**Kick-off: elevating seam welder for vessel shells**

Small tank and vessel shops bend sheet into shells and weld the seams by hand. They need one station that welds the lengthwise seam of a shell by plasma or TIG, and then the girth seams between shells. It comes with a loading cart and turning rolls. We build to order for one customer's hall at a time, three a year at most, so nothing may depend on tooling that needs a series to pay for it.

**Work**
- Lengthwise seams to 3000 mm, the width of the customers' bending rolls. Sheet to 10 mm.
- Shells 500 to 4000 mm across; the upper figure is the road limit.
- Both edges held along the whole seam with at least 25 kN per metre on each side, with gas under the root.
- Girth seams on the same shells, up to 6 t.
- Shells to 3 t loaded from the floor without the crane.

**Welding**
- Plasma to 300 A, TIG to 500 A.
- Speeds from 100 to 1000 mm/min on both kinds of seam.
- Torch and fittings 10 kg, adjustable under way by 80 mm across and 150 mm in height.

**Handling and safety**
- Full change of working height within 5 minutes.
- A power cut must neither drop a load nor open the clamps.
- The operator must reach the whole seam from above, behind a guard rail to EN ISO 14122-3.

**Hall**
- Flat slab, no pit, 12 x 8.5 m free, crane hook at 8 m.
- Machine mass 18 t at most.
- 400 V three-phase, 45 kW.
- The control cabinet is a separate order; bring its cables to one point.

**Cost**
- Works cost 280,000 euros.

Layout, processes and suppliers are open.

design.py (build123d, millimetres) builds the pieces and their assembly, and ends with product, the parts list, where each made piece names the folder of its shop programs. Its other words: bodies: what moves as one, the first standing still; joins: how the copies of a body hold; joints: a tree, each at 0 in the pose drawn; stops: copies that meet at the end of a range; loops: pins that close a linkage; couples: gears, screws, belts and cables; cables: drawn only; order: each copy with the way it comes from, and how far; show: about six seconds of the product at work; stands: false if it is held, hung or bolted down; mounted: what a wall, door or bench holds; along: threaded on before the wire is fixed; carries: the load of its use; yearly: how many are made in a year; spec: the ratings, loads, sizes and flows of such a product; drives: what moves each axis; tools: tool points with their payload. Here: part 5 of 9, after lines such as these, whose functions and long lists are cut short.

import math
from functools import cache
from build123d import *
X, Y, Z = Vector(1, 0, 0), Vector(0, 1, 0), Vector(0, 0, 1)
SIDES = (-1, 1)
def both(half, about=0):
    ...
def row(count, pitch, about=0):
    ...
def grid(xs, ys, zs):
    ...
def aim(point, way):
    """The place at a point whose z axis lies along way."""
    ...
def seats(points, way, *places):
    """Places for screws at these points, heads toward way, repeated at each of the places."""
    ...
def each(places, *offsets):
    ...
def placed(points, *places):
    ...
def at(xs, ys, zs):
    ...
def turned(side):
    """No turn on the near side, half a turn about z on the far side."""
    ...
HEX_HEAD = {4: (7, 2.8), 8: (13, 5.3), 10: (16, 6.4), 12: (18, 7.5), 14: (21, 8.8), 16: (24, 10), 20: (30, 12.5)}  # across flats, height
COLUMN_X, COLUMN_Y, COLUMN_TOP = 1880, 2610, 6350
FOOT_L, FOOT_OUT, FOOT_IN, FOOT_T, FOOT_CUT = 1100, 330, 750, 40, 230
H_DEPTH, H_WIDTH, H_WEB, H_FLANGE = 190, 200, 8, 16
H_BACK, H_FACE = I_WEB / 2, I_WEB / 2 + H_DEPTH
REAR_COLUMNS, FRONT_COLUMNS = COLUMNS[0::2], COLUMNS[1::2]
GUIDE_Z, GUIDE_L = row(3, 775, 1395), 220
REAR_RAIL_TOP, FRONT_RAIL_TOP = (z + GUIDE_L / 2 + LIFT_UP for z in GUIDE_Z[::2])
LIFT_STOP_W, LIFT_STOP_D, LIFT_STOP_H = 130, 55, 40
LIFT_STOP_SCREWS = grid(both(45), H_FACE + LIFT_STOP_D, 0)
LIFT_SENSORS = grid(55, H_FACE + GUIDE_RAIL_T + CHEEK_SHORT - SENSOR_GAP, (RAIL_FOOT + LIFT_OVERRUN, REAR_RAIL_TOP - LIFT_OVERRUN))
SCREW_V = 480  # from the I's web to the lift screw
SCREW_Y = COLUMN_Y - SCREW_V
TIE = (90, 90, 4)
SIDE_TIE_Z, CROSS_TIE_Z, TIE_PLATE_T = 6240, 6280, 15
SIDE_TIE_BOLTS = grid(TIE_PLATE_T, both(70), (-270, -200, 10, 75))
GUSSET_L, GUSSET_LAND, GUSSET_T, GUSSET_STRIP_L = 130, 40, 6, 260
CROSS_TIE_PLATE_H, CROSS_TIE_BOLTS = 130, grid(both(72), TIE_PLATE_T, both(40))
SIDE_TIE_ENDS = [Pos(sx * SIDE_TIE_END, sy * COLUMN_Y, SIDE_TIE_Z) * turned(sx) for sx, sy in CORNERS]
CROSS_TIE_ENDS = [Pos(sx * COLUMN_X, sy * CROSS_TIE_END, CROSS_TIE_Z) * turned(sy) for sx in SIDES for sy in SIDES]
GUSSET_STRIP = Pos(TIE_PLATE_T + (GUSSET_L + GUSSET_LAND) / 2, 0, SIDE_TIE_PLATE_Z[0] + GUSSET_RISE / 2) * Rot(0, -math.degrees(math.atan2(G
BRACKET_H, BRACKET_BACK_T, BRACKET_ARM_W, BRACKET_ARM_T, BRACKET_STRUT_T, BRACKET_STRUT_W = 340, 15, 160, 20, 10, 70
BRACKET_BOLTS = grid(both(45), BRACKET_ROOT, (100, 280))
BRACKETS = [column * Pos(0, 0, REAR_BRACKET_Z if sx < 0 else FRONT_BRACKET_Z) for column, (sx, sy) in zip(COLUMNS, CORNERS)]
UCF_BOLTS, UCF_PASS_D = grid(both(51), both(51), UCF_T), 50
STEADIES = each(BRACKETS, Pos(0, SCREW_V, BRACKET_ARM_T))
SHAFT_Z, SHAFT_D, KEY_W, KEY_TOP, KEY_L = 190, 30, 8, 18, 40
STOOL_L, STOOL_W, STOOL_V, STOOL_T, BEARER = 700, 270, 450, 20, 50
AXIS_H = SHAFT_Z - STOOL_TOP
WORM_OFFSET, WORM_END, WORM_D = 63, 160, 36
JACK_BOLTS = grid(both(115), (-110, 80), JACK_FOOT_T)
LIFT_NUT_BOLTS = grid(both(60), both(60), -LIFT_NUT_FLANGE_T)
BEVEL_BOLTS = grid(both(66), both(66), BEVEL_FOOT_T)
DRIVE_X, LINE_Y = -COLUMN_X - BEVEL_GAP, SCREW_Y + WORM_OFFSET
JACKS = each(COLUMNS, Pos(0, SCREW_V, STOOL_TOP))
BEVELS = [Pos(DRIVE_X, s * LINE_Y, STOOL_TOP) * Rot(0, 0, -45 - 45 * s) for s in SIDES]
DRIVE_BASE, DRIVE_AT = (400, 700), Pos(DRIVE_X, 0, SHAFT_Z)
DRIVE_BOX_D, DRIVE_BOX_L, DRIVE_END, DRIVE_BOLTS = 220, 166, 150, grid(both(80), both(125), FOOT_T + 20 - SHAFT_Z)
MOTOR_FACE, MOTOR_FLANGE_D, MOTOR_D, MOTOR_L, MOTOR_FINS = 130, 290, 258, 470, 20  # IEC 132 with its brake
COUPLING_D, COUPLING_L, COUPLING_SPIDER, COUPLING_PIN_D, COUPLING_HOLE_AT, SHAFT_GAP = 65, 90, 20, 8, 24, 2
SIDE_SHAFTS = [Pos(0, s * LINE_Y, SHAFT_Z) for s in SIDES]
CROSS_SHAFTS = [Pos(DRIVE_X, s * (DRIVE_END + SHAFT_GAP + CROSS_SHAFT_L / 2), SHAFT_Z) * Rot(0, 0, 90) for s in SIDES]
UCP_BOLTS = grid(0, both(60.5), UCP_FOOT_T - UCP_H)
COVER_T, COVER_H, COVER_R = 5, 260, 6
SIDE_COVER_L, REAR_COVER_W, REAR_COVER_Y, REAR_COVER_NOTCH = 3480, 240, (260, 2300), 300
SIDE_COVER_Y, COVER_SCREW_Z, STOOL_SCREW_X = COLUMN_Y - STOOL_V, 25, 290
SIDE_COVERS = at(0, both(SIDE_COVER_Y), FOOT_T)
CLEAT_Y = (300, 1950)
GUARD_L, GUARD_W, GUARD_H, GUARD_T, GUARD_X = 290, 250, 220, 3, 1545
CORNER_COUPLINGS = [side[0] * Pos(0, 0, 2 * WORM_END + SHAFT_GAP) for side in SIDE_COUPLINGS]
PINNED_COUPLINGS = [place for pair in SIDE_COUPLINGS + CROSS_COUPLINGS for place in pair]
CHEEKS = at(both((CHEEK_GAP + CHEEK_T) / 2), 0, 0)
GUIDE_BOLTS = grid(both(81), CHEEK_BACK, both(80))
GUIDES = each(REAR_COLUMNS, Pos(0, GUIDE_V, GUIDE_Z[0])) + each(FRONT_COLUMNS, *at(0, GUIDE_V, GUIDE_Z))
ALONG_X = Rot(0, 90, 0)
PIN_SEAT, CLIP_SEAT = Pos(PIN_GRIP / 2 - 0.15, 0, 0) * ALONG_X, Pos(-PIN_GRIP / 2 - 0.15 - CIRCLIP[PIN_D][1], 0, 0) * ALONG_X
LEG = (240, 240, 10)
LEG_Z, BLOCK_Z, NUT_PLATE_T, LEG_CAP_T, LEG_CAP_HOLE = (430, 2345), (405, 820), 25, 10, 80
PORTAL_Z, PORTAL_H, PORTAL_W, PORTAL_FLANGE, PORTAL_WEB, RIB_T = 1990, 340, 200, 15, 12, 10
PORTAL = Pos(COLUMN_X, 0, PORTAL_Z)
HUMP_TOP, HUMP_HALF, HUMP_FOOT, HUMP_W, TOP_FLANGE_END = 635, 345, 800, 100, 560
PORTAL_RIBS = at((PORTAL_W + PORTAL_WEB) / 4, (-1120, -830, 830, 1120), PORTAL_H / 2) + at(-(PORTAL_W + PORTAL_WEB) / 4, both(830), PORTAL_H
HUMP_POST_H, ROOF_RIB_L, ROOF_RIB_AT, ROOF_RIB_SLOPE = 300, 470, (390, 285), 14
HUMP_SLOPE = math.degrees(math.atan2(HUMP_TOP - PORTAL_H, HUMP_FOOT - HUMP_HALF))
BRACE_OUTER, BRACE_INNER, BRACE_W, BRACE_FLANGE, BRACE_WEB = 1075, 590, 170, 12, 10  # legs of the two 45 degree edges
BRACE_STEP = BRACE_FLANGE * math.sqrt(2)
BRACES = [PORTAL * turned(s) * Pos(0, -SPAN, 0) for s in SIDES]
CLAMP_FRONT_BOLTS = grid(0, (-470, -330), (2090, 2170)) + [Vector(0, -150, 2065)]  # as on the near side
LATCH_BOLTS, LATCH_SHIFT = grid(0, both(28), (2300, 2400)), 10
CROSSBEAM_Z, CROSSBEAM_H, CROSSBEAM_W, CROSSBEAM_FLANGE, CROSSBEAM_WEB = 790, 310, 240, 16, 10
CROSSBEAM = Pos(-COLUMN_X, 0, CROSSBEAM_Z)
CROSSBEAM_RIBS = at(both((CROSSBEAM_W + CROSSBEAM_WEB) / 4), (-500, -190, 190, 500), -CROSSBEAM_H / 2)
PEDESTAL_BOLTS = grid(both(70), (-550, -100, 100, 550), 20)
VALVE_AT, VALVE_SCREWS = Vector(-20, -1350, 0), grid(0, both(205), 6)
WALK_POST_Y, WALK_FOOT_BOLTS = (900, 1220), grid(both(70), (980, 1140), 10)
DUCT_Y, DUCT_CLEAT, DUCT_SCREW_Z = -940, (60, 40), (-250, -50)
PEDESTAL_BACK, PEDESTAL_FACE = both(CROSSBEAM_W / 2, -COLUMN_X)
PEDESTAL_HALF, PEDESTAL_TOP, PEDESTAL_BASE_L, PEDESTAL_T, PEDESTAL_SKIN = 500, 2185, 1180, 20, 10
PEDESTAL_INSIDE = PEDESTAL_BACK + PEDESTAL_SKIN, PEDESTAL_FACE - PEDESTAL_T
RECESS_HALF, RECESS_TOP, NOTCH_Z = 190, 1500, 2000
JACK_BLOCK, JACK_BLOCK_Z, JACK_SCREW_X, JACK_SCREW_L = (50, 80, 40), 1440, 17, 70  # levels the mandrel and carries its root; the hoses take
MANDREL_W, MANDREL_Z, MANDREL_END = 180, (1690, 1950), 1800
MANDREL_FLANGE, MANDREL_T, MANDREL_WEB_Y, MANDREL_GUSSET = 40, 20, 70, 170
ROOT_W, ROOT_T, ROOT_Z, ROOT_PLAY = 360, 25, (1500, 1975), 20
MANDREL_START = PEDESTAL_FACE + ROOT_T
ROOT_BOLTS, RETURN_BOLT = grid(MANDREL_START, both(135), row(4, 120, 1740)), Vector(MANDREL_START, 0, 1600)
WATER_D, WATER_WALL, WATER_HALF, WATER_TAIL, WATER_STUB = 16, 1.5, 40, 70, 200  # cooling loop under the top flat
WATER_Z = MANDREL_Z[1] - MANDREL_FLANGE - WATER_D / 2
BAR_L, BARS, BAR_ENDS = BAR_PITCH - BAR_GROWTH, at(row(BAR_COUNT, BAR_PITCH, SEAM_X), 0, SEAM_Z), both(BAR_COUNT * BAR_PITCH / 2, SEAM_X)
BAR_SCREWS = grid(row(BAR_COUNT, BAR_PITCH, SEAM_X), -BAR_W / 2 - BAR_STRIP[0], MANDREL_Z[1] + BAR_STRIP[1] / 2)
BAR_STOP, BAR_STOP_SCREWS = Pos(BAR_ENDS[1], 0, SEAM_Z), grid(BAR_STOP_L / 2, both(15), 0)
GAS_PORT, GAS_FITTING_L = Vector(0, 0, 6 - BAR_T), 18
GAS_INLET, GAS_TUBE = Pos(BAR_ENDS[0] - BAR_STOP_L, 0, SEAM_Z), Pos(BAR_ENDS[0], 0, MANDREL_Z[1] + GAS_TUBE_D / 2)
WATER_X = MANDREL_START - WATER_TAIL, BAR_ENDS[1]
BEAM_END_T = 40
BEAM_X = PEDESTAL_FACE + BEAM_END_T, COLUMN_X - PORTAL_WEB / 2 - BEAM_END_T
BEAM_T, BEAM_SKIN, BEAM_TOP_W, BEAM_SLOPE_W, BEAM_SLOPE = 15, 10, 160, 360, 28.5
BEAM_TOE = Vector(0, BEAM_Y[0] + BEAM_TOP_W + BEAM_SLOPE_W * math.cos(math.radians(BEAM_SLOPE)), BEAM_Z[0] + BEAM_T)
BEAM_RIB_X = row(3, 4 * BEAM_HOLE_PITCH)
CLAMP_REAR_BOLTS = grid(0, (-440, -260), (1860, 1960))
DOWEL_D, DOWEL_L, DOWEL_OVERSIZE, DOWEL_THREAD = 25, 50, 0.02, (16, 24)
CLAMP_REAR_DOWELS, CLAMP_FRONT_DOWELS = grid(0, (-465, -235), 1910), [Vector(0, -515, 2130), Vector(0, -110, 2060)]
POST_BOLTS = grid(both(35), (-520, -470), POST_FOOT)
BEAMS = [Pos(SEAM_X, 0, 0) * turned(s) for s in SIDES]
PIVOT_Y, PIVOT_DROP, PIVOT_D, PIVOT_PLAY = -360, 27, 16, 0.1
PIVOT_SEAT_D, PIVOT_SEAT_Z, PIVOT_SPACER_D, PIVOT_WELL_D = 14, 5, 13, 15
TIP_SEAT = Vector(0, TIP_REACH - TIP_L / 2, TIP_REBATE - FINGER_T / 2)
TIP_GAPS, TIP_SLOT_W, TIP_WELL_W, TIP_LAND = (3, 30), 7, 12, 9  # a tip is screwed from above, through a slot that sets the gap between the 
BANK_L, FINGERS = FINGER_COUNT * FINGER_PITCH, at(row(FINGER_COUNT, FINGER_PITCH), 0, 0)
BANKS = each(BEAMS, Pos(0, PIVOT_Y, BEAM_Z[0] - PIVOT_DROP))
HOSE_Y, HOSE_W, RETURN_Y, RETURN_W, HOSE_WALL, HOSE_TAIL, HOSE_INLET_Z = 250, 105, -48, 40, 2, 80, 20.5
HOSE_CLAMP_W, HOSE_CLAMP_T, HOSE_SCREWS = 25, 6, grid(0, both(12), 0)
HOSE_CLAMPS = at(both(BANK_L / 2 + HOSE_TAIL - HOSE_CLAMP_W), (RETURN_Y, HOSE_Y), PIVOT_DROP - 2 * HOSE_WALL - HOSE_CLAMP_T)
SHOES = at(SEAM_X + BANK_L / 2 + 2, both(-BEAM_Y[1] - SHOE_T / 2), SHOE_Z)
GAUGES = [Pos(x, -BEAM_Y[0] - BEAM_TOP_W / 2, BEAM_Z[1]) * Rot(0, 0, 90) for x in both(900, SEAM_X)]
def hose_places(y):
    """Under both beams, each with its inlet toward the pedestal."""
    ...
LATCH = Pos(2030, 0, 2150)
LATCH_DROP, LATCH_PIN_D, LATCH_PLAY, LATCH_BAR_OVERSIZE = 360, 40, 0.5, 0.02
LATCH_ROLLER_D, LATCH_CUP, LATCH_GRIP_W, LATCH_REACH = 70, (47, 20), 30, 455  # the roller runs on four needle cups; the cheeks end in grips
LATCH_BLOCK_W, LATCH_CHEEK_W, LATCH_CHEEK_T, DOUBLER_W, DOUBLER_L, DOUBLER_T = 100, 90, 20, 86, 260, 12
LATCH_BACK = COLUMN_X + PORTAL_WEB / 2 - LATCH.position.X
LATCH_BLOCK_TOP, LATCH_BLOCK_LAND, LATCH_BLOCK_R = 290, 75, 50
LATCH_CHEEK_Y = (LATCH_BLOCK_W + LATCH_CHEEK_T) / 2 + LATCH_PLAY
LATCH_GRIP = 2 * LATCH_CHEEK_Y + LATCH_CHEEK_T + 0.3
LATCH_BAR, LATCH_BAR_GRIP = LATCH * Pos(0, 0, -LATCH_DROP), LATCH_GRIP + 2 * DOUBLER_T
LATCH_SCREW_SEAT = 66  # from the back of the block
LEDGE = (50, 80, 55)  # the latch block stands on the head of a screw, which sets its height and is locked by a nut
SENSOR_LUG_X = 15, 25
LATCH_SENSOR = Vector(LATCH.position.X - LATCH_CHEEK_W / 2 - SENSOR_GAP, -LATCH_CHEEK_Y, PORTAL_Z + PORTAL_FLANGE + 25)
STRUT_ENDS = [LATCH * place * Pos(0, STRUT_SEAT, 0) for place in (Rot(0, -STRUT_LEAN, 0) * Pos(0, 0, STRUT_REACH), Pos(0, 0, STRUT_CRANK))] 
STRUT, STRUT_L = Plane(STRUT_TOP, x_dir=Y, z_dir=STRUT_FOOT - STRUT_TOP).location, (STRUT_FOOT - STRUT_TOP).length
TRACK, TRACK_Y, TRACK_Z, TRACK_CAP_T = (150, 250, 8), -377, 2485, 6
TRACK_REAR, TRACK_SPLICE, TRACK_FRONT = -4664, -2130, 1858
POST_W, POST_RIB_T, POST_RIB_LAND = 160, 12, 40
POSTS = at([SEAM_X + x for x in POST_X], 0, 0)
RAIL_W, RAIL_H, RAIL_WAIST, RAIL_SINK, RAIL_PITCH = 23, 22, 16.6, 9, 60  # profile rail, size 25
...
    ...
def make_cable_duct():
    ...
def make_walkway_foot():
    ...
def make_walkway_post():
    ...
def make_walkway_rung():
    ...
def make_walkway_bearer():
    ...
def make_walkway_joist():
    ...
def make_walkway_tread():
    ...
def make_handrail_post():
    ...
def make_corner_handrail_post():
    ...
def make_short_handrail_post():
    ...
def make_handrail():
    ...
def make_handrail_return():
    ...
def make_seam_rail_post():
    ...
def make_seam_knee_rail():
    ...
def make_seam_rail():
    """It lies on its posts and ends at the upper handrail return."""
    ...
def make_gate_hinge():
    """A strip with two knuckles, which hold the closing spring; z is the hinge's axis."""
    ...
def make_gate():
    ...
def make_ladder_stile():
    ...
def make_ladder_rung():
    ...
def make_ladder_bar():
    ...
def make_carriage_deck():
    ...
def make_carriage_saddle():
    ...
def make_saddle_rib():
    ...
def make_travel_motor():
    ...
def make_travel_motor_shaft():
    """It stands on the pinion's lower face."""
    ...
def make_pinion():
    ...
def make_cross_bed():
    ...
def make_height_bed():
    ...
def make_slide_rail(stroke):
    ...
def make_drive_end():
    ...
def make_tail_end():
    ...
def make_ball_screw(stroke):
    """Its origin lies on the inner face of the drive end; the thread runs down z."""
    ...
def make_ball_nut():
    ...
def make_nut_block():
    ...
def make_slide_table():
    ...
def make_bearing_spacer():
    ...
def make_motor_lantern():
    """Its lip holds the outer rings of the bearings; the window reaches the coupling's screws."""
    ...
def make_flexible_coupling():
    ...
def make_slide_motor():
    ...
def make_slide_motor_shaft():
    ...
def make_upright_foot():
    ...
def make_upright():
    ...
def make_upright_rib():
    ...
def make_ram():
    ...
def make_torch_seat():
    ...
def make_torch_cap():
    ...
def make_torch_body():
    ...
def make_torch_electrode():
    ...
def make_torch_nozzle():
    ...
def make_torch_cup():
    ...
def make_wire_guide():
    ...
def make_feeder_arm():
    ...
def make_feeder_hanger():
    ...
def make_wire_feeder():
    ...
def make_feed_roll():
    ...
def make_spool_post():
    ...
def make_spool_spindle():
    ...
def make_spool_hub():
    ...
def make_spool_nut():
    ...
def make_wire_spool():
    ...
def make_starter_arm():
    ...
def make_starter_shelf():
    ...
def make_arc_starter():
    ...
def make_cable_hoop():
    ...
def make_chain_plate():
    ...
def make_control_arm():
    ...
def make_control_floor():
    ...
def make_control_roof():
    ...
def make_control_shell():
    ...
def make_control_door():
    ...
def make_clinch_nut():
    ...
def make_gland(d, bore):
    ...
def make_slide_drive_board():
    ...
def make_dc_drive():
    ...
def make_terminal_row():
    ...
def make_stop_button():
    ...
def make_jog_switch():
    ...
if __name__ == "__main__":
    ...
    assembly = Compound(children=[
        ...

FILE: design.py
        *copies(make_sensor(), seats(LIFT_SENSORS, Y, *REAR_COLUMNS)),  # Sensor
        *copies(make_nut(12, 6), seats([(p.X, H_FACE - H_FLANGE, p.Z) for p in LIFT_SENSORS], -Y, *REAR_COLUMNS)),  # Lock nut
        # Lift drive
        Pos(DRIVE_X, 0, 0) * make_drive_base(),  # Drive base-1
        *copies(make_cover_cleat(), at(DRIVE_X, both(CLEAT_Y[0]), FOOT_T)),  # Cover cleat
        *copies(make_bearing_sole(), at(0, both(LINE_Y - 20), 0)),  # Bearing sole
        *copies(make_bearing_stand(), SIDE_SHAFTS),  # Bearing stand
        DRIVE_AT * make_drive_gearbox(),  # Drive gearbox-1
        DRIVE_AT * Rot(0, 0, 90) * make_drive_output_shaft(),  # Drive output shaft-1
        DRIVE_AT * Pos(MOTOR_FACE, 0, 0) * make_lift_motor(),  # Lift motor-1
        DRIVE_AT * make_lift_motor_rotor(),  # Lift motor rotor-1
        *copies(make_bolt(16, 45), seats(DRIVE_BOLTS, Z, DRIVE_AT)),  # Bolt M16x45
        *copies(make_cross_shaft(), CROSS_SHAFTS),  # Cross shaft
        *copies(make_shaft_coupling(), PINNED_COUPLINGS[4:]),  # Shaft coupling
        *copies(make_spring_pin(COUPLING_PIN_D, 50), each(PINNED_COUPLINGS[4:], aim((0, 0, -COUPLING_HOLE_AT), Y))),  # Coupling pin
        *copies(make_bevel_housing(), BEVELS),  # Bevel housing
        *copies(make_bevel_shaft(), [Pos(DRIVE_X, s * LINE_Y, SHAFT_Z) * Rot(0, 0, -90 * s) for s in SIDES]),  # Bevel shaft
        *copies(make_bevel_shaft(), at(DRIVE_X, both(LINE_Y), SHAFT_Z)),  # Bevel shaft
        *copies(make_bolt(10, 30), seats(BEVEL_BOLTS, Z, *BEVELS)),  # Bolt M10x30
        *copies(make_shaft_coupling(), CORNER_COUPLINGS),  # Shaft coupling
        *copies(make_jack_housing(), JACKS[0::2]),  # Jack housing
        *copies(make_jack_worm(), each(JACKS[0::2], Pos(0, -WORM_OFFSET, AXIS_H))),  # Jack worm
        *copies(make_rear_lift_screw(), JACKS[0::2]),  # Rear lift screw
        *copies(make_lift_nut(), each(REAR_COLUMNS, Pos(0, SCREW_V, BLOCK_Z[0]))),  # Lift nut
        *copies(make_bolt(16, 40), seats(JACK_BOLTS, Z, *JACKS[0::2])),  # Bolt M16x40
        *copies(make_side_shaft(), SIDE_SHAFTS),  # Side shaft
        *copies(make_pillow_block(), SIDE_SHAFTS),  # Pillow block
        *copies(make_pillow_block_ring(), SIDE_SHAFTS),  # Pillow block ring
        *copies(make_shaft_coupling(), PINNED_COUPLINGS[:4]),  # Shaft coupling
        *copies(make_spring_pin(COUPLING_PIN_D, 50), each(PINNED_COUPLINGS[:4], aim((0, 0, -COUPLING_HOLE_AT), Y))),  # Coupling pin
        *copies(make_bolt(12, 35), seats(UCP_BOLTS, Z, *SIDE_SHAFTS)),  # Bolt M12x35
        *copies(make_jack_housing(), JACKS[1::2]),  # Jack housing
        *copies(make_jack_worm(), each(JACKS[1::2], Pos(0, -WORM_OFFSET, AXIS_H))),  # Jack worm
        *copies(make_front_lift_screw(), JACKS[1::2]),  # Front lift screw
        *copies(make_lift_nut(), each(FRONT_COLUMNS, Pos(0, SCREW_V, LEG_Z[0]))),  # Lift nut
        *copies(make_bolt(16, 40), seats(JACK_BOLTS, Z, *JACKS[1::2])),  # Bolt M16x40
        *copies(make_set_screw(6, 10), seats([(KEY_TOP + 10, 0, COUPLING_HOLE_AT)], X, *PINNED_COUPLINGS, *CORNER_COUPLINGS)),  # Set screw M6x10
        *copies(make_side_cover_half(), each(SIDE_COVERS[:1], *map(turned, SIDES))),  # Side cover half
        *copies(make_foot_guard_half(), each([Pos(GUARD_X, -SIDE_COVER_Y, FOOT_T + COVER_H)], *map(turned, SIDES))),  # Foot guard half
        *copies(make_side_cover_half(), each(SIDE_COVERS[1:], *map(turned, SIDES))),  # Side cover half
        *copies(make_bolt(10, 20), [cover * aim((x, s * (STOOL_W / 2 + COVER_T), COVER_SCREW_Z), Y * s) for cover in SIDE_COVERS for s in SIDES for x in both(COLUMN_X - STOOL_SCREW_X)]),  # Bolt M10x20
        Pos(DRIVE_X, 0, FOOT_T) * make_near_rear_cover(),  # Near rear cover-1
        Pos(DRIVE_X + (REAR_COVER_W - COVER_T) / 2, 0, FOOT_T) * turned(1) * make_rear_cover_side(),  # Rear cover side-1
        Pos(DRIVE_X, 0, FOOT_T) * make_far_rear_cover(),  # Far rear cover-1
        Pos(DRIVE_X + (REAR_COVER_W - COVER_T) / 2, 0, FOOT_T) * turned(-1) * make_rear_cover_side(),  # Rear cover side-2
        *copies(make_bolt(10, 20), [aim((DRIVE_X + s * REAR_COVER_W / 2, side * y, FOOT_T + COVER_SCREW_Z), X * s) for side in SIDES for y in CLEAT_Y for s in SIDES]),  # Bolt M10x20
        # Rear crossbeam
        CROSSBEAM * Pos(0, 0, CROSSBEAM_FLANGE - CROSSBEAM_H) * make_crossbeam_bottom_flange(),  # Crossbeam bottom flange-1
        CROSSBEAM * Pos(0, 0, -CROSSBEAM_H / 2) * make_crossbeam_web(),  # Crossbeam web-1
        CROSSBEAM * make_crossbeam_top_flange(),  # Crossbeam top flange-1
        *copies(make_crossbeam_rib(), each([CROSSBEAM], *CROSSBEAM_RIBS)),  # Crossbeam rib
        *copies(make_crossbeam_block(), [Pos(-COLUMN_X, s * SCREW_Y, GUIDE_Z[0]) * Rot(90 + 90 * s, 0, 0) for s in SIDES]),  # Crossbeam block
        *copies(make_nut_plate(), at(-COLUMN_X, both(SCREW_Y), BLOCK_Z[0])),  # Nut plate
        *copies(make_leg_cap(), at(-COLUMN_X, both(SCREW_Y), BLOCK_Z[1])),  # Leg cap
        CROSSBEAM * Pos(CROSSBEAM_W / 2, DUCT_Y, 0) * make_duct_cleat(),  # Duct cleat-1
        CROSSBEAM * Pos(LEG[0] / 2, SCREW_Y, -CROSSBEAM_H / 2 - 50) * make_cable_outrigger(),  # Cable outrigger-1
        *copies(make_guide_shim(), GUIDES[:2]),  # Guide shim
        *copies(make_guide_base(), GUIDES[:2]),  # Guide base
        *copies(make_roller_cheek(), each(GUIDES[:2], *CHEEKS)),  # Guide cheek
        *copies(make_flanged_roller(), each(GUIDES[:2], ALONG_X)),  # Flanged roller
        *copies(make_roller_bush(), each(GUIDES[:2], ALONG_X)),  # Roller bush
        *copies(make_roller_pin(), each(GUIDES[:2], PIN_SEAT)),  # Roller pin
        *copies(make_circlip(25), each(GUIDES[:2], CLIP_SEAT)),  # Circlip 25
        *copies(make_bolt(10, 25), seats(GUIDE_BOLTS, -Y, *GUIDES[:2])),  # Bolt M10x25
        # Portal
        PORTAL * make_portal_bottom_flange(),  # Portal bottom flange-1
        PORTAL * make_portal_web(),  # Portal web-1
        *copies(make_portal_top_flange(), [PORTAL * turned(s) * Pos(0, 0, PORTAL_H) for s in SIDES]),  # Portal top flange
        *copies(make_portal_rib(), each([PORTAL], *PORTAL_RIBS)),  # Portal rib
        PORTAL * make_latch_rib(),  # Latch rib-1
        PORTAL * Pos(PORTAL_WEB / 2, 0, PORTAL_FLANGE) * make_latch_ledge(),  # Latch ledge-1
        PORTAL * Pos(-PORTAL_WEB / 2, 0, HUMP_TOP) * make_hump_cap(),  # Hump cap-1
        *copies(make_hump_post(), each([PORTAL], *at(PORTAL_WEB / 2, both(HUMP_HALF - RIB_T), HUMP_TOP))),  # Hump post
        *copies(make_hump_slope(), [PORTAL * Pos((HUMP_W - PORTAL_WEB) / 2, s * HUMP_HALF, HUMP_TOP) * turned(s) * Rot(HUMP_SLOPE, 0, 0) for s in SIDES]),  # Hump slope
        *copies(make_roof_rib(), [PORTAL * Pos(PORTAL_WEB / 2, s * ROOF_RIB_AT[0], ROOF_RIB_AT[1]) * Rot(-s * ROOF_RIB_SLOPE, 0, 0) for s in SIDES]),  # Roof rib
        *copies(make_portal_leg(), [Pos(COLUMN_X, s * SCREW_Y, GUIDE_Z[1]) * Rot(90 + 90 * s, 0, 0) for s in SIDES]),  # Portal leg
        *copies(make_nut_plate(), at(COLUMN_X, both(SCREW_Y), LEG_Z[0])),  # Nut plate
        *copies(make_leg_cap(), at(COLUMN_X, both(SCREW_Y), LEG_Z[1])),  # Leg cap

        *copies(make_short_brace_flange(), each(BRACES, across_corner(BRACE_INNER + BRACE_STEP))),  # Short brace flange
        *copies(make_brace_web(), BRACES),  # Brace web
        *copies(make_long_brace_flange(), each(BRACES, across_corner(BRACE_OUTER))),  # Long brace flange
        *copies(make_guide_shim(), GUIDES[2:]),  # Guide shim
        *copies(make_guide_base(), GUIDES[2:]),  # Guide base
        *copies(make_roller_cheek(), each(GUIDES[2:], *CHEEKS)),  # Guide cheek
        *copies(make_flanged_roller(), each(GUIDES[2:], ALONG_X)),  # Flanged roller
        *copies(make_roller_bush(), each(GUIDES[2:], ALONG_X)),  # Roller bush
        *copies(make_roller_pin(), each(GUIDES[2:], PIN_SEAT)),  # Roller pin
        *copies(make_circlip(25), each(GUIDES[2:], CLIP_SEAT)),  # Circlip 25
        *copies(make_bolt(10, 25), seats(GUIDE_BOLTS, -Y, *GUIDES[2:])),  # Bolt M10x25
        *copies(make_bolt(12, 45), seats(LIFT_NUT_BOLTS, -Z, *each(REAR_COLUMNS, Pos(0, SCREW_V, BLOCK_Z[0])), *each(FRONT_COLUMNS, Pos(0, SCREW_V, LEG_Z[0])))),  # Bolt M12x45
        # Upper stops, screw brackets and top ties
        *copies(make_lift_stop(), each(REAR_COLUMNS, Pos(0, 0, REAR_RAIL_TOP + LIFT_STOP_H / 2))),  # Lift stop
        *copies(make_cap_screw(12, 70), seats(LIFT_STOP_SCREWS, Y, *each(REAR_COLUMNS, Pos(0, 0, REAR_RAIL_TOP + LIFT_STOP_H / 2)))),  # Cap screw M12x70
        *copies(make_lift_stop(), each(FRONT_COLUMNS, Pos(0, 0, FRONT_RAIL_TOP + LIFT_STOP_H / 2))),  # Lift stop
        *copies(make_cap_screw(12, 70), seats(LIFT_STOP_SCREWS, Y, *each(FRONT_COLUMNS, Pos(0, 0, FRONT_RAIL_TOP + LIFT_STOP_H / 2)))),  # Cap screw M12x70
        *copies(make_bracket_back(), BRACKETS),  # Bracket back
        *copies(make_bracket_arm(), BRACKETS),  # Bracket arm
        *copies(make_bracket_strut(), each(BRACKETS, *at(both((BRACKET_ARM_W - BRACKET_STRUT_T) / 2), 0, 0))),  # Bracket strut
        *copies(make_bolt(16, 35), seats(BRACKET_BOLTS, Y, *BRACKETS)),  # Bolt M16x35
        *copies(make_flange_bearing(), STEADIES),  # Flange bearing
        *copies(make_flange_bearing_ring(), STEADIES),  # Flange bearing ring
        *copies(make_bolt(14, 35), seats(UCF_BOLTS, Z, *STEADIES)),  # Bolt M14x35
        *copies(make_side_tie(), at(0, both(COLUMN_Y), SIDE_TIE_Z)),  # Side tie
        *copies(make_side_tie_plate(), SIDE_TIE_ENDS),  # Side tie plate
        *copies(make_tie_gusset(), each(SIDE_TIE_ENDS, *at(TIE_PLATE_T, both((TIE[0] + GUSSET_T) / 2), 0))),  # Tie gusset
        *copies(make_gusset_strip(), each(SIDE_TIE_ENDS, GUSSET_STRIP)),  # Gusset strip
        *copies(make_bolt(12, 30), seats(SIDE_TIE_BOLTS, X, *SIDE_TIE_ENDS)),  # Bolt M12x30
        *copies(make_cross_tie(), at(both(COLUMN_X), 0, CROSS_TIE_Z)),  # Cross tie
        *copies(make_cross_tie_plate(), CROSS_TIE_ENDS),  # Cross tie plate
        *copies(make_bolt(12, 30), seats(CROSS_TIE_BOLTS, Y, *CROSS_TIE_ENDS)),  # Bolt M12x30
        # Pedestal
        CROSSBEAM * make_pedestal_base(),  # Pedestal base-1
        Pos() * make_pedestal_front(),  # Pedestal front-1
        *copies(make_pedestal_side(), at(0, (*both(RECESS_HALF + PEDESTAL_SKIN / 2), *both(PEDESTAL_HALF - PEDESTAL_SKIN / 2)), 0)),  # Pedestal side
        *copies(make_pedestal_shelf(), at(0, 0, (RECESS_TOP + PEDESTAL_SKIN, NOTCH_Z))),  # Pedestal shelf
        *copies(make_pedestal_cap(), at(0, both((PEDESTAL_HALF + RECESS_HALF) / 2), PEDESTAL_TOP)),  # Pedestal cap
        Pos() * make_pedestal_back(),  # Pedestal back-1
        Pos(PEDESTAL_FACE, 0, JACK_BLOCK_Z) * make_jack_block(),  # Jack block-1
        *copies(make_bolt(16, 40), seats(PEDESTAL_BOLTS, Z, CROSSBEAM)),  # Bolt M16x40
        aim((PEDESTAL_FACE + JACK_SCREW_X, 0, ROOT_Z[0] - JACK_SCREW_L), -Z) * make_cap_screw(20, 70),  # Cap screw M20x70-1
        # Mandrel
        Pos() * make_mandrel_top(),  # Mandrel top-1
        Pos(0, 0, WATER_Z) * make_water_loop(),  # Water loop-1
        Pos(0, 0, WATER_Z) * make_water_return(),  # Water return-1
        *copies(make_mandrel_web(), at(0, both(MANDREL_WEB_Y), 0)),  # Mandrel web
        Pos() * make_mandrel_bottom(),  # Mandrel bottom-1
        Pos() * make_mandrel_root(),  # Mandrel root-1
        *copies(make_mandrel_gusset(), at(MANDREL_START, both(MANDREL_WEB_Y), MANDREL_Z[0])),  # Mandrel gusset
        Pos() * make_mandrel_end(),  # Mandrel end-1
        Pos() * make_mandrel_nose(),  # Mandrel nose-1
        GAS_INLET * make_gas_inlet(),  # Gas inlet-1
        BAR_STOP * make_bar_stop(),  # Bar stop-1
        Pos() * make_bar_guide(),  # Bar guide-1
        Pos() * make_bar_keeper(),  # Bar keeper-1
        GAS_TUBE * make_gas_tube(),  # Gas tube-1
        GAS_TUBE * make_gas_plug(),  # Gas plug-1
        *copies(make_gas_fitting(), seats([GAS_PORT], -X, GAS_INLET)),  # Gas fitting
        *copies(make_backing_bar(), BARS),  # Backing bar
        *copies(make_set_screw(6, 16), seats(BAR_SCREWS, -Y)),  # Set screw M6x16
        *copies(make_sunk_screw(6, 30), seats(BAR_STOP_SCREWS, Z, BAR_STOP)),  # Countersunk screw M6x30
        *copies(make_ring(21, 37, 3), seats(ROOT_BOLTS, X)),  # Washer M20
        *copies(make_bolt(20, 50), seats(ROOT_BOLTS, X, Pos(3, 0, 0))),  # Bolt M20x50
        *copies(make_water_union(), seats(grid(WATER_X[0], both(WATER_HALF), WATER_Z), -X)),  # Water union
        aim(RETURN_BOLT, X) * Rot(0, 0, 180) * make_cable_lug(),  # Cable lug-1
        aim(RETURN_BOLT + X * 4, X) * make_bolt(12, 25),  # Bolt M12x25-1
        # Clamp beams with their finger banks
        *copies(make_clamp_beam_base(), BEAMS),  # Clamp beam base
        *copies(make_clamp_beam_rib(), each(BEAMS, *at(BEAM_RIB_X, 0, 0))),  # Clamp beam rib
        *copies(make_clamp_beam_web(), BEAMS),  # Clamp beam web
        *copies(make_clamp_beam_top(), BEAMS),  # Clamp beam top
        *copies(make_clamp_beam_slope(), each(BEAMS, Pos(BEAM_TOE) * Rot(-BEAM_SLOPE, 0, 0))),  # Clamp beam slope
        *copies(make_beam_rear_end(), [Pos(BEAM_X[0] - BEAM_END_T / 2, 0, 0) * turned(s) for s in SIDES]),  # Beam rear end
        *copies(make_beam_front_end(), [Pos(BEAM_X[1] + BEAM_END_T / 2, 0, 0) * turned(s) for s in SIDES]),  # Beam front end
        *copies(make_entry_shoe(), SHOES),  # Entry shoe
        *copies(make_seam_gauge(), GAUGES),  # Seam gauge
        *copies(make_clamp_hose(), hose_places(HOSE_Y)),  # Clamp hose
        *copies(make_clamp_hose_wall(), hose_places(HOSE_Y)),  # Clamp hose wall
        *copies(make_return_hose(), hose_places(RETURN_Y)),  # Return hose
        *copies(make_return_hose_wall(), hose_places(RETURN_Y)),  # Return hose wall
        *copies(make_hose_clamp(), each(BANKS, *HOSE_CLAMPS)),  # Hose clamp
        *copies(make_cap_screw(6, 20), seats(HOSE_SCREWS, -Z, *each(BANKS, *HOSE_CLAMPS))),  # Cap screw M6x20
        *copies(make_finger(), each(BANKS, *FINGERS)),  # Finger
        *copies(make_pivot_rod(), each(BANKS, *FINGERS)),  # Pivot rod
        *copies(make_ring(8.4, PIVOT_SPACER_D, PIVOT_DROP - PIVOT_SEAT_Z), seats([Z * PIVOT_SEAT_Z], Z, *each(BANKS, *FINGERS))),  # Pivot spacer
        *copies(make_cap_screw(8, 45), seats([Z * -PIVOT_SEAT_Z], -Z, *each(BANKS, *FINGERS))),  # Cap screw M8x45
        *copies(make_finger_tip(), each(each(BANKS, *FINGERS), Pos(TIP_SEAT))),  # Finger tip
        *copies(make_cap_screw(6, 16), seats([TIP_SEAT + Z * TIP_LAND], Z, *each(BANKS, *FINGERS))),  # Cap screw M6x16
        *copies(make_bolt(20, 60), seats([(BEAM_X[0], s * p.Y, p.Z) for s in SIDES for p in CLAMP_REAR_BOLTS], X)),  # Bolt M20x60
        *copies(make_bolt(20, 35), seats([(COLUMN_X + PORTAL_WEB / 2, s * p.Y, p.Z) for s in SIDES for p in CLAMP_FRONT_BOLTS], X)),  # Bolt M20x35
        *copies(make_dowel(), seats([(PEDESTAL_INSIDE[1], s * p.Y, p.Z) for s in SIDES for p in CLAMP_REAR_DOWELS], X)),  # Dowel
        *copies(make_dowel(), seats([(COLUMN_X + PORTAL_WEB / 2 - DOWEL_L, s * p.Y, p.Z) for s in SIDES for p in CLAMP_FRONT_DOWELS], X)),  # Dowel
        CROSSBEAM * Pos(VALVE_AT) * make_valve_block(),  # Valve block-1
        *copies(make_cap_screw(8, 20), seats(VALVE_SCREWS, Z, CROSSBEAM * Pos(VALVE_AT))),  # Cap screw M8x20
        # Latch
        Pos(LATCH_SENSOR) * make_sensor_lug(),  # Sensor lug-1
        aim(LATCH_SENSOR, X) * make_sensor(),  # Sensor-5
        aim(LATCH_SENSOR - X * SENSOR_LUG_X[1], -X) * make_nut(12, 6),  # Lock nut-5
        LATCH * Pos(LATCH_BACK + LEDGE[0] / 2, 0, -LATCH_BLOCK_R - HEX_HEAD[20][1]) * make_bolt(20, 50),  # Bolt M20x50-9
        PORTAL * Pos(PORTAL_WEB / 2 + LEDGE[0] / 2, 0, PORTAL_FLANGE + LEDGE[2]) * make_nut(20, 18),  # Nut M20-1
        LATCH * make_latch_block(),  # Latch block-1
        *copies(make_ring(17, 30, 3), seats(LATCH_BOLTS, -X, Pos(COLUMN_X - PORTAL_WEB / 2, 0, 0))),  # Washer M16
        *copies(make_cap_screw(16, 100), seats(LATCH_BOLTS, X, Pos(COLUMN_X + PORTAL_WEB / 2 + LATCH_SCREW_SEAT, 0, 0))),  # Cap screw M16x100
        *copies(make_nut(16, 14.8), seats(LATCH_BOLTS, -X, Pos(COLUMN_X - PORTAL_WEB / 2 - 3, 0, 0))),  # Nut M16
        LATCH_BAR * aim(Y * (0.15 - LATCH_BAR_GRIP / 2), -Y) * make_latch_bar(),  # Latch bar-1
        LATCH_BAR * Rot(90, 0, 0) * make_latch_roller(),  # Latch roller-1
        *copies(make_ring(LATCH_PIN_D + 0.05, LATCH_CUP[0] + NEEDLE_OVERSIZE, LATCH_CUP[1]), seats(grid(0, row(4, LATCH_CUP[1] + 2, -LATCH_CUP[1] / 2), 0), Y, LATCH_BAR)),  # Latch needle cup
        *copies(make_latch_cheek(), each([LATCH], *at(0, both(LATCH_CHEEK_Y), 0))),  # Latch cheek
        *copies(make_latch_doubler(), each([LATCH], *at(0, both(LATCH_CHEEK_Y + (LATCH_CHEEK_T + DOUBLER_T) / 2), 0))),  # Latch doubler
        LATCH * aim((0, 0.15 - LATCH_GRIP / 2, 0), -Y) * make_latch_pin(),  # Latch pin-1
        LATCH * aim((0, 0.15 + LATCH_GRIP / 2, 0), Y) * make_circlip(40),  # Circlip 40-1
        LATCH_BAR * aim(Y * (LATCH_BAR_GRIP / 2 + 0.15), Y) * make_circlip(40),  # Circlip 40-2
        Pos(STRUT_ENDS[0].position) * make_strut_lug(),  # Strut lug-1
        STRUT_ENDS[1] * make_strut_boss(),  # Strut boss-1
        STRUT * make_gas_spring_tube(),  # Gas spring tube-1
        STRUT * make_gas_spring_rod(),  # Gas spring rod-1
        *copies(make_shoulder_screw(), seats([(0, 0, 0)], Y, *STRUT_ENDS)),  # Shoulder screw
        # Track
        Pos() * make_track(),  # Track-1
        Pos() * make_track_extension(),  # Track extension-1
        aim((TRACK_FRONT, TRACK_Y, TRACK_Z), X) * make_tube_cap(),  # Track cap-1
        aim((TRACK_REAR, TRACK_Y, TRACK_Z), -X) * make_tube_cap(),  # Extension cap-1
        *copies(make_post_rib(), each(POSTS, *at(both((POST_W - POST_RIB_T) / 2), 0, 0))),  # Post rib
        *copies(make_rail_pad(), RAIL_PADS),  # Rail pad
        *copies(make_post_seat(), POSTS),  # Post seat
        *copies(make_track_stop(), TRACK_STOPS),  # Track stop
        *copies(make_buffer(), seats([STOP_BUFFER], X, *TRACK_STOPS)),  # Buffer
        *copies(make_sensor(), seats([STOP_SENSOR], X, *TRACK_STOPS)),  # Sensor
        *copies(make_nut(12, 6), seats([(-TRACK_STOP[0], STOP_SENSOR.Y, STOP_SENSOR.Z)], -X, *TRACK_STOPS)),  # Lock nut
        *copies(make_track_rail(), TRACK_RAILS),  # Track rail
        *copies(make_cap_screw(6, 20), seats(grid(TRACK_RAIL_HOLES, 0, RAIL_H - RAIL_SINK), Z, *TRACK_RAILS)),  # Cap screw M6x20
        RACK * make_rack(),  # Rack-1
        *copies(make_cap_screw(6, 30), seats(RACK_SCREWS, Z, RACK)),  # Cap screw M6x30
        *copies(make_bolt(12, 30), seats(POST_BOLTS, Z, *POSTS)),  # Bolt M12x30
        # Trays and duct
        *copies(make_tray_arm(), at(TRAY_ARM_X, 0, 0)),  # Tray arm
        Pos(LOWER_TRAY_X[0], TRAY_Y, LOWER_TRAY_Z) * make_lower_tray(),  # Lower tray-1
        Pos(LOWER_TRAY_X[1], TRAY_Y, LOWER_TRAY_Z) * make_lower_tray_extension(),  # Lower tray extension-1
        *copies(make_button_screw(5, 8), seats(grid(TRAY_ARM_X, TRAY_SCREW_Y, LOWER_TRAY_Z + TRAY_T), Z)),  # Button screw M5x8
        *copies(make_tray_pad(), TRAY_BRACKETS),  # Tray pad
        *copies(make_tray_outrigger(), TRAY_BRACKETS),  # Tray outrigger
        *copies(make_tray_post(), TRAY_BRACKETS),  # Tray post
        *copies(make_tray_seat(), TRAY_BRACKETS),  # Tray seat
        *copies(make_bolt(8, 20), seats(TRAY_PAD_BOLTS, -Y, *TRAY_BRACKETS)),  # Bolt M8x20
        Pos(UPPER_TRAY_X, TRAY_Y, UPPER_TRAY_Z) * make_upper_tray(),  # Upper tray-1
        *copies(make_button_screw(8, 12), seats(grid(TRAY_BRACKET_X, TRAY_SCREW_Y, UPPER_TRAY_Z + TRAY_T), Z)),  # Button screw M8x12
        CHAIN_ENDS[0] * make_chain_end(),  # Chain end-1
        *copies(make_button_screw(6, 12), seats(CHAIN_SCREWS, -Z, CHAIN_ENDS[0] * Pos(0, 0, -TRAY_T))),  # Button screw M6x12
        Pos(PEDESTAL_FACE, 0, 0) * make_cable_duct(),  # Cable duct-1
        *copies(make_button_screw(8, 16), seats(DUCT_SCREWS, X, Pos(PEDESTAL_FACE, 0, 0))),  # Button screw M8x16
        # Walkway and ladder
        CROSSBEAM * make_walkway_foot(),  # Walkway foot-1
        *copies(make_walkway_post(), each([CROSSBEAM], *at(0, WALK_POST_Y, 0))),  # Walkway post
        *copies(make_walkway_rung(), at(-COLUMN_X, 0, WALK_RUNG_Z)),  # Walkway rung
        Pos() * make_walkway_bearer(),  # Walkway bearer-1
        *copies(make_walkway_joist(), at(0, (WALK_Y[0] + JOIST[0] / 2, WALK_Y[1] - JOIST[0] / 2), 0)),  # Walkway joist
        Pos() * make_walkway_tread(),  # Walkway tread-1
        *copies(make_bolt(12, 25), seats(WALK_FOOT_BOLTS, Z, CROSSBEAM)),  # Bolt M12x25
        *copies(make_handrail_post(), at(HANDRAIL_X[:-1], WALK_Y[1] + HANDRAIL[0] / 2, 0)),  # Handrail post
        Pos(HANDRAIL_X[0], GATE_POST_Y, 0) * make_handrail_post(),  # Handrail post-4
        GATE * make_gate_hinge(),  # Gate hinge-1
        GATE * make_gate(),  # Gate-1
        Pos(HANDRAIL_X[-1], WALK_Y[1] + HANDRAIL[0] / 2, 0) * make_corner_handrail_post(),  # Corner handrail post-1
        Pos(HANDRAIL_X[-1], HANDRAIL_RETURN_Y[0] + HANDRAIL[0] / 2, 0) * make_short_handrail_post(),  # Short handrail post-1
        *copies(make_handrail(), at(0, 0, HANDRAIL_Z)),  # Handrail
        *copies(make_handrail_return(), at(0, 0, HANDRAIL_Z)),  # Handrail return
        *copies(make_seam_rail_post(), at(SEAM_RAIL_X, SEAM_RAIL_Y, 0)),  # Seam rail post
        *copies(make_seam_knee_rail(), at(SEAM_KNEE_X, SEAM_RAIL_Y, HANDRAIL_Z[0])),  # Seam knee rail
        Pos(0, SEAM_RAIL_Y, HANDRAIL_Z[1]) * make_seam_rail(),  # Seam rail-1
        Pos(LADDER_HEAD) * make_ladder_bar(),  # Ladder bar-1
        *copies(make_ladder_stile(), each([LADDER], *at(0, LADDER_Y, 0))),  # Ladder stile
        *copies(make_ladder_rung(), each([LADDER], *at(STILE[0] / 2, 0, RUNG_Z))),  # Ladder rung
        # Carriage
        *copies(make_runner(), each([CARRIAGE], *RUNNERS)),  # Runner
        CARRIAGE * make_carriage_deck(),  # Carriage deck-1
        CARRIAGE * make_carriage_saddle(),  # Carriage saddle-1
        *copies(make_saddle_rib(), each([CARRIAGE], *at(SADDLE_RIB_X, 0, 0))),  # Saddle rib
        CARRIAGE * make_feeder_arm(),  # Feeder arm-1
        FEEDER * make_feeder_hanger(),  # Feeder hanger-1
        CARRIAGE * make_spool_post(),  # Spool post-1
        CARRIAGE * make_starter_arm(),  # Starter arm-1
        CARRIAGE * Pos(STARTER_AT) * make_starter_shelf(),  # Starter shelf-1
        CARRIAGE * make_control_arm(),  # Control arm-1
        CARRIAGE * Pos(CHAIN_ARM_X, 0, 0) * make_cable_hoop(),  # Cable hoop-1
        CARRIAGE * make_chain_plate(),  # Chain plate-1
        # Cross slide
        SLIDES[0][0] * make_cross_bed(),  # Cross bed-1
        *copies(make_slide_rail(CROSS_STROKE), each([SLIDES[0][0]], *at(0, both(SLIDE_RAIL_Y), SLIDE[2]))),  # Cross rail
        *copies(make_cap_screw(6, 20), seats(grid(slide_rail_holes(CROSS_STROKE), both(SLIDE_RAIL_Y), SLIDE[2] + RAIL_H - RAIL_SINK), Z, SLIDES[0][0])),  # Cap screw M6x20
        *copies(make_runner(), each([TABLES[0]], *at(0, both(SLIDE_RAIL_Y), SLIDE[2]))),  # Runner
        SPINDLES[0] * make_ball_screw(CROSS_STROKE),  # Cross screw-1
        TABLES[0] * make_ball_nut(),  # Ball nut-1
        TABLES[0] * make_nut_block(),  # Nut block-1
        *copies(make_cap_screw(5, 20), seats(BALL_NUT_SCREWS, X, TABLES[0])),  # Cap screw M5x20
        DRIVE_ENDS[0] * make_drive_end(),  # Drive end-1
        SPINDLES[0] * Pos(0, 0, END_LIP) * make_ring(17.7, FIXED_BEARING[1], BEARING_W),  # Fixed bearing outer ring-1
        SPINDLES[0] * Pos(0, 0, END_LIP) * make_ring(FIXED_BEARING[0], 17.1, BEARING_W),  # Fixed bearing inner ring-1
        SPINDLES[0] * Pos(0, 0, END_LIP + BEARING_W) * make_ring(17.7, FIXED_BEARING[1], BEARING_W),  # Fixed bearing outer ring-2
        SPINDLES[0] * Pos(0, 0, END_LIP + BEARING_W) * make_ring(FIXED_BEARING[0], 17.1, BEARING_W),  # Fixed bearing inner ring-2
        SPINDLES[0] * Pos(0, 0, END_T) * make_bearing_spacer(),  # Bearing spacer-1
        SPINDLES[0] * Pos(0, 0, END_T + SPACER_L) * make_nut(12, 6),  # Lock nut-8
        SPINDLES[0] * Pos(0, 0, END_T) * make_motor_lantern(),  # Motor lantern-1
        FLEXES[0] * make_flexible_coupling(),  # Flexible coupling-1
        GEAR_MOTORS[0] * make_slide_motor(),  # Slide motor-1
        GEAR_MOTORS[0] * make_slide_motor_shaft(),  # Slide motor shaft-1
        *copies(make_cap_screw(5, 90), seats(LANTERN_SCREWS, -Z, SPINDLES[0] * Pos(0, 0, 6))),  # Cap screw M5x90
        *copies(make_set_screw(4, 8), seats([(0, STUB_D / 2 + 8, -FLEX_SCREW_AT), (0, GEAR_MOTOR_SHAFT / 2 + 8, FLEX_SCREW_AT)], Y, FLEXES[0])),  # Set screw M4x8
        TAIL_ENDS[0] * make_tail_end(),  # Tail end-1
        *copies(make_cap_screw(5, 30), seats(END_SCREWS, X, DRIVE_ENDS[0], TAIL_ENDS[0])),  # Cap screw M5x30
        TAIL_SEATS[0] * Pos(0, 0, END_LIP) * make_ring(15.7, LOOSE_BEARING[1], BEARING_W),  # Loose bearing outer ring-1
        TAIL_SEATS[0] * Pos(0, 0, END_LIP) * make_ring(LOOSE_BEARING[0], 15.1, BEARING_W),  # Loose bearing inner ring-1
        TAIL_SEATS[0] * Pos(0, 0, END_LIP + BEARING_W) * make_circlip(10),  # Circlip 10-1
        *copies(make_sensor(), seats([END_SENSOR], -X, DRIVE_ENDS[0], TAIL_ENDS[0])),  # Sensor
        *copies(make_nut(12, 6), seats([(END_T, END_SENSOR.Y, END_SENSOR.Z)], X, DRIVE_ENDS[0], TAIL_ENDS[0])),  # Lock nut
        TABLES[0] * make_slide_table(),  # Slide table-1
        *copies(make_cap_screw(6, 16), seats(TABLE_SCREWS, Z, TABLES[0] * Pos(0, 0, -7))),  # Cap screw M6x16

        *copies(make_cap_screw(5, 20), seats(NUT_BLOCK_SCREWS, Z, TABLES[0] * Pos(0, 0, -6))),  # Cap screw M5x20
        *copies(make_cap_screw(8, 25), seats(SLIDE_FEET, -Z, CROSS_SLIDE * Pos(0, 0, -SADDLE_T))),  # Cap screw M8x25
        CARRIAGE * Pos(STARTER_AT) * make_arc_starter(),  # Arc starter-1
        *copies(make_cap_screw(6, 16), seats(STARTER_SCREWS, -Z, CARRIAGE * Pos(STARTER_AT - Z * SHELF_T))),  # Cap screw M6x16
        *copies(make_cap_screw(6, 22), seats(RUNNER_SCREWS, Z, *each([CARRIAGE], *each(RUNNERS, Pos(0, 0, SADDLE_T))))),  # Cap screw M6x22
        CHAIN_ENDS[1] * make_chain_end(),  # Chain end-2
        *copies(make_cap_screw(6, 20), seats(CHAIN_SCREWS, -Z, CHAIN_ENDS[1] * Pos(0, 0, -CHAIN_PLATE_T))),  # Cap screw M6x20
        CARRIAGE * TRAVEL_MOTOR * make_travel_motor(),  # Travel motor-1
        CARRIAGE * PINION * make_travel_motor_shaft(),  # Travel motor shaft-1
        CARRIAGE * PINION * make_pinion(),  # Pinion-1
        CARRIAGE * PINION * aim(PINION_SCREW + X * 6, X) * make_set_screw(5, 6),  # Set screw M5x6-1
        *copies(make_cap_screw(8, 25), seats(TRAVEL_SCREWS, Z, CARRIAGE * TRAVEL_MOTOR)),  # Cap screw M8x25
        # Height slide, ram and torch
        CROSS_SLIDE * make_upright_foot(),  # Upright foot-1
        CARRIAGE * make_upright(),  # Upright-1
        CROSS_SLIDE * Pos(0, 0, TABLE_TOP + UPRIGHT_T) * make_upright_rib(),  # Upright rib-1
        *copies(make_cap_screw(8, 25), seats(TABLE_THREADS, Z, CROSS_SLIDE * Pos(0, 0, UPRIGHT_T))),  # Cap screw M8x25
        SLIDES[1][0] * make_height_bed(),  # Height bed-1
        *copies(make_slide_rail(HEIGHT_STROKE), each([SLIDES[1][0]], *at(0, both(SLIDE_RAIL_Y), SLIDE[2]))),  # Height rail
        *copies(make_cap_screw(6, 20), seats(grid(slide_rail_holes(HEIGHT_STROKE), both(SLIDE_RAIL_Y), SLIDE[2] + RAIL_H - RAIL_SINK), Z, SLIDES[1][0])),  # Cap screw M6x20
        *copies(make_runner(), each([TABLES[1]], *at(0, both(SLIDE_RAIL_Y), SLIDE[2]))),  # Runner
        SPINDLES[1] * make_ball_screw(HEIGHT_STROKE),  # Height screw-1
        TABLES[1] * make_ball_nut(),  # Ball nut-2
        TABLES[1] * make_nut_block(),  # Nut block-2
        *copies(make_cap_screw(5, 20), seats(BALL_NUT_SCREWS, X, TABLES[1])),  # Cap screw M5x20
        DRIVE_ENDS[1] * make_drive_end(),  # Drive end-2
        SPINDLES[1] * Pos(0, 0, END_LIP) * make_ring(17.7, FIXED_BEARING[1], BEARING_W),  # Fixed bearing outer ring-3
        SPINDLES[1] * Pos(0, 0, END_LIP) * make_ring(FIXED_BEARING[0], 17.1, BEARING_W),  # Fixed bearing inner ring-3
        SPINDLES[1] * Pos(0, 0, END_LIP + BEARING_W) * make_ring(17.7, FIXED_BEARING[1], BEARING_W),  # Fixed bearing outer ring-4
        SPINDLES[1] * Pos(0, 0, END_LIP + BEARING_W) * make_ring(FIXED_BEARING[0], 17.1, BEARING_W),  # Fixed bearing inner ring-4
        SPINDLES[1] * Pos(0, 0, END_T) * make_bearing_spacer(),  # Bearing spacer-2
        SPINDLES[1] * Pos(0, 0, END_T + SPACER_L) * make_nut(12, 6),  # Lock nut-11
        SPINDLES[1] * Pos(0, 0, END_T) * make_motor_lantern(),  # Motor lantern-2
        FLEXES[1] * make_flexible_coupling(),  # Flexible coupling-2
        GEAR_MOTORS[1] * make_slide_motor(),  # Slide motor-2
        GEAR_MOTORS[1] * make_slide_motor_shaft(),  # Slide motor shaft-2
        *copies(make_cap_screw(5, 90), seats(LANTERN_SCREWS, -Z, SPINDLES[1] * Pos(0, 0, 6))),  # Cap screw M5x90
        *copies(make_set_screw(4, 8), seats([(0, STUB_D / 2 + 8, -FLEX_SCREW_AT), (0, GEAR_MOTOR_SHAFT / 2 + 8, FLEX_SCREW_AT)], Y, FLEXES[1])),  # Set screw M4x8
        TAIL_ENDS[1] * make_tail_end(),  # Tail end-2
        *copies(make_cap_screw(5, 30), seats(END_SCREWS, X, DRIVE_ENDS[1], TAIL_ENDS[1])),  # Cap screw M5x30
        TAIL_SEATS[1] * Pos(0, 0, END_LIP) * make_ring(15.7, LOOSE_BEARING[1], BEARING_W),  # Loose bearing outer ring-2
        TAIL_SEATS[1] * Pos(0, 0, END_LIP) * make_ring(LOOSE_BEARING[0], 15.1, BEARING_W),  # Loose bearing inner ring-2
        TAIL_SEATS[1] * Pos(0, 0, END_LIP + BEARING_W) * make_circlip(10),  # Circlip 10-2
        *copies(make_sensor(), seats([END_SENSOR], -X, DRIVE_ENDS[1], TAIL_ENDS[1])),  # Sensor
        *copies(make_nut(12, 6), seats([(END_T, END_SENSOR.Y, END_SENSOR.Z)], X, DRIVE_ENDS[1], TAIL_ENDS[1])),  # Lock nut
        TABLES[1] * make_slide_table(),  # Slide table-2
        *copies(make_cap_screw(6, 16), seats(TABLE_SCREWS, Z, TABLES[1] * Pos(0, 0, -7))),  # Cap screw M6x16
        *copies(make_cap_screw(5, 20), seats(NUT_BLOCK_SCREWS, Z, TABLES[1] * Pos(0, 0, -6))),  # Cap screw M5x20
        *copies(make_cap_screw(8, 25), seats(SLIDE_FEET, -Z, HEIGHT_SLIDE * Pos(0, 0, -UPRIGHT_T))),  # Cap screw M8x25
        CARRIAGE * make_ram(),  # Ram-1
        HOLDER * make_torch_seat(),  # Torch seat-1
        *copies(make_cap_screw(6, 35), seats(HOLDER_FEET, X, HOLDER)),  # Cap screw M6x35
        TORCH * make_torch_body(),  # Torch body-1
        TORCH * make_torch_electrode(),  # Torch electrode-1
        TORCH * make_torch_nozzle(),  # Torch nozzle-1
        TORCH * make_torch_cup(),  # Torch cup-1
        HOLDER * make_torch_cap(),  # Torch cap-1
        *copies(make_cap_screw(6, 60), seats(HOLDER_SCREWS, -X, HOLDER)),  # Cap screw M6x60
        HOLDER * make_wire_guide(),  # Wire guide-1
        HOLDER * aim((WIRE_GUIDE_X - WIRE_GUIDE_D / 2 - 10, 0, 0), -X) * make_set_screw(5, 10),  # Set screw M5x10-1
        *copies(make_cap_screw(8, 30), seats(TABLE_THREADS, Z, TABLES[1] * Pos(0, 0, RAM[0]))),  # Cap screw M8x30
        # Wire feeder and spool
        FEEDER * make_wire_feeder(),  # Wire feeder-1
        FEEDER * make_feed_roll(),  # Feed roll-1
        *copies(make_cap_screw(6, 20), seats(FEEDER_SCREWS, Z, FEEDER * Pos(0, 0, HANGER_T))),  # Cap screw M6x20
        SPOOL * make_spool_spindle(),  # Spool spindle-1
        SPOOL * make_spool_hub(),  # Spool hub-1
        SPOOL * Pos(0, 0, SPOOL_SEAT) * make_wire_spool(),  # Wire spool-1
        SPOOL * Pos(0, 0, SPOOL_SEAT + SPOOL_W) * make_spool_nut(),  # Spool nut-1
        # Control box
        CONTROL * make_control_shell(),  # Control shell-1
        *copies(make_clinch_nut(), seats(DOOR_SCREWS, X, CONTROL * Pos(CONTROL_T, 0, 0))),  # Clinch nut
        *copies(make_ring(3, STANDOFF_D, STANDOFF_L), seats(BOARD_HOLES, Z, *each([CONTROL], *each(BOARDS, Pos(0, 0, -STANDOFF_L))))),  # Standoff
        CONTROL * make_control_floor(),  # Control floor-1
        CONTROL * Pos(0, 0, CONTROL_H - CONTROL_T) * make_control_roof(),  # Control roof-1
        *copies(make_cap_screw(5, 10), seats(CONTROL_FEET, Z, CONTROL)),  # Cap screw M5x10
        CONTROL * aim(GLANDS[0], -Z) * make_gland(MULTICORE_GLAND_D, MULTICORE_D + 1),  # Multicore gland-1
        *copies(make_gland(GLAND_D, 13), seats(GLANDS[1:], -Z, CONTROL)),  # Gland
        *copies(make_slide_drive_board(), each([CONTROL], *BOARDS)),  # Slide drive board
        *copies(make_cap_screw(3, 8), seats(BOARD_HOLES, Z, *each([CONTROL], *each(BOARDS, Pos(0, 0, BOARD[2]))))),  # Cap screw M3x8
        CONTROL * DC_DRIVES[0] * make_dc_drive(),  # DC drive-1
        CONTROL * DC_DRIVES[1] * make_dc_drive(),  # Feeder drive-1
        CONTROL * TERMINALS * make_terminal_row(),  # Terminal row-1
        *copies(make_button_screw(4, 10), seats(placed(DC_DRIVE_SCREWS, *DC_DRIVES) + placed(TERMINAL_SCREWS, TERMINALS), X, CONTROL * Pos(CONTROL_T, 0, 0))),  # Button screw M4x10
        *copies(make_button_screw(4, 10), seats(EARTH_STUDS[:1], X, CONTROL)),  # Button screw M4x10
        *copies(make_nut(4, EARTH_NUT_H), seats([EARTH_STUDS[0] - X * CONTROL_T], -X, CONTROL)),  # Earth nut
        CONTROL * make_control_door(),  # Control door-1
        *copies(make_button_screw(4, 10), seats(EARTH_STUDS[1:], -X, CONTROL)),  # Button screw M4x10
        *copies(make_nut(4, EARTH_NUT_H), seats([EARTH_STUDS[1] + X * CONTROL_T], X, CONTROL)),  # Earth nut
        CONTROL * aim(STOP_BUTTON, -X) * make_stop_button(),  # Stop button-1
        *copies(make_jog_switch(), seats(JOG_SWITCHES, -X, CONTROL)),  # Jog switch
        *copies(make_ring(BUTTON_D, 29, 6), seats([STOP_BUTTON, *JOG_SWITCHES], X, CONTROL * Pos(CONTROL_T, 0, 0))),  # Fixing ring
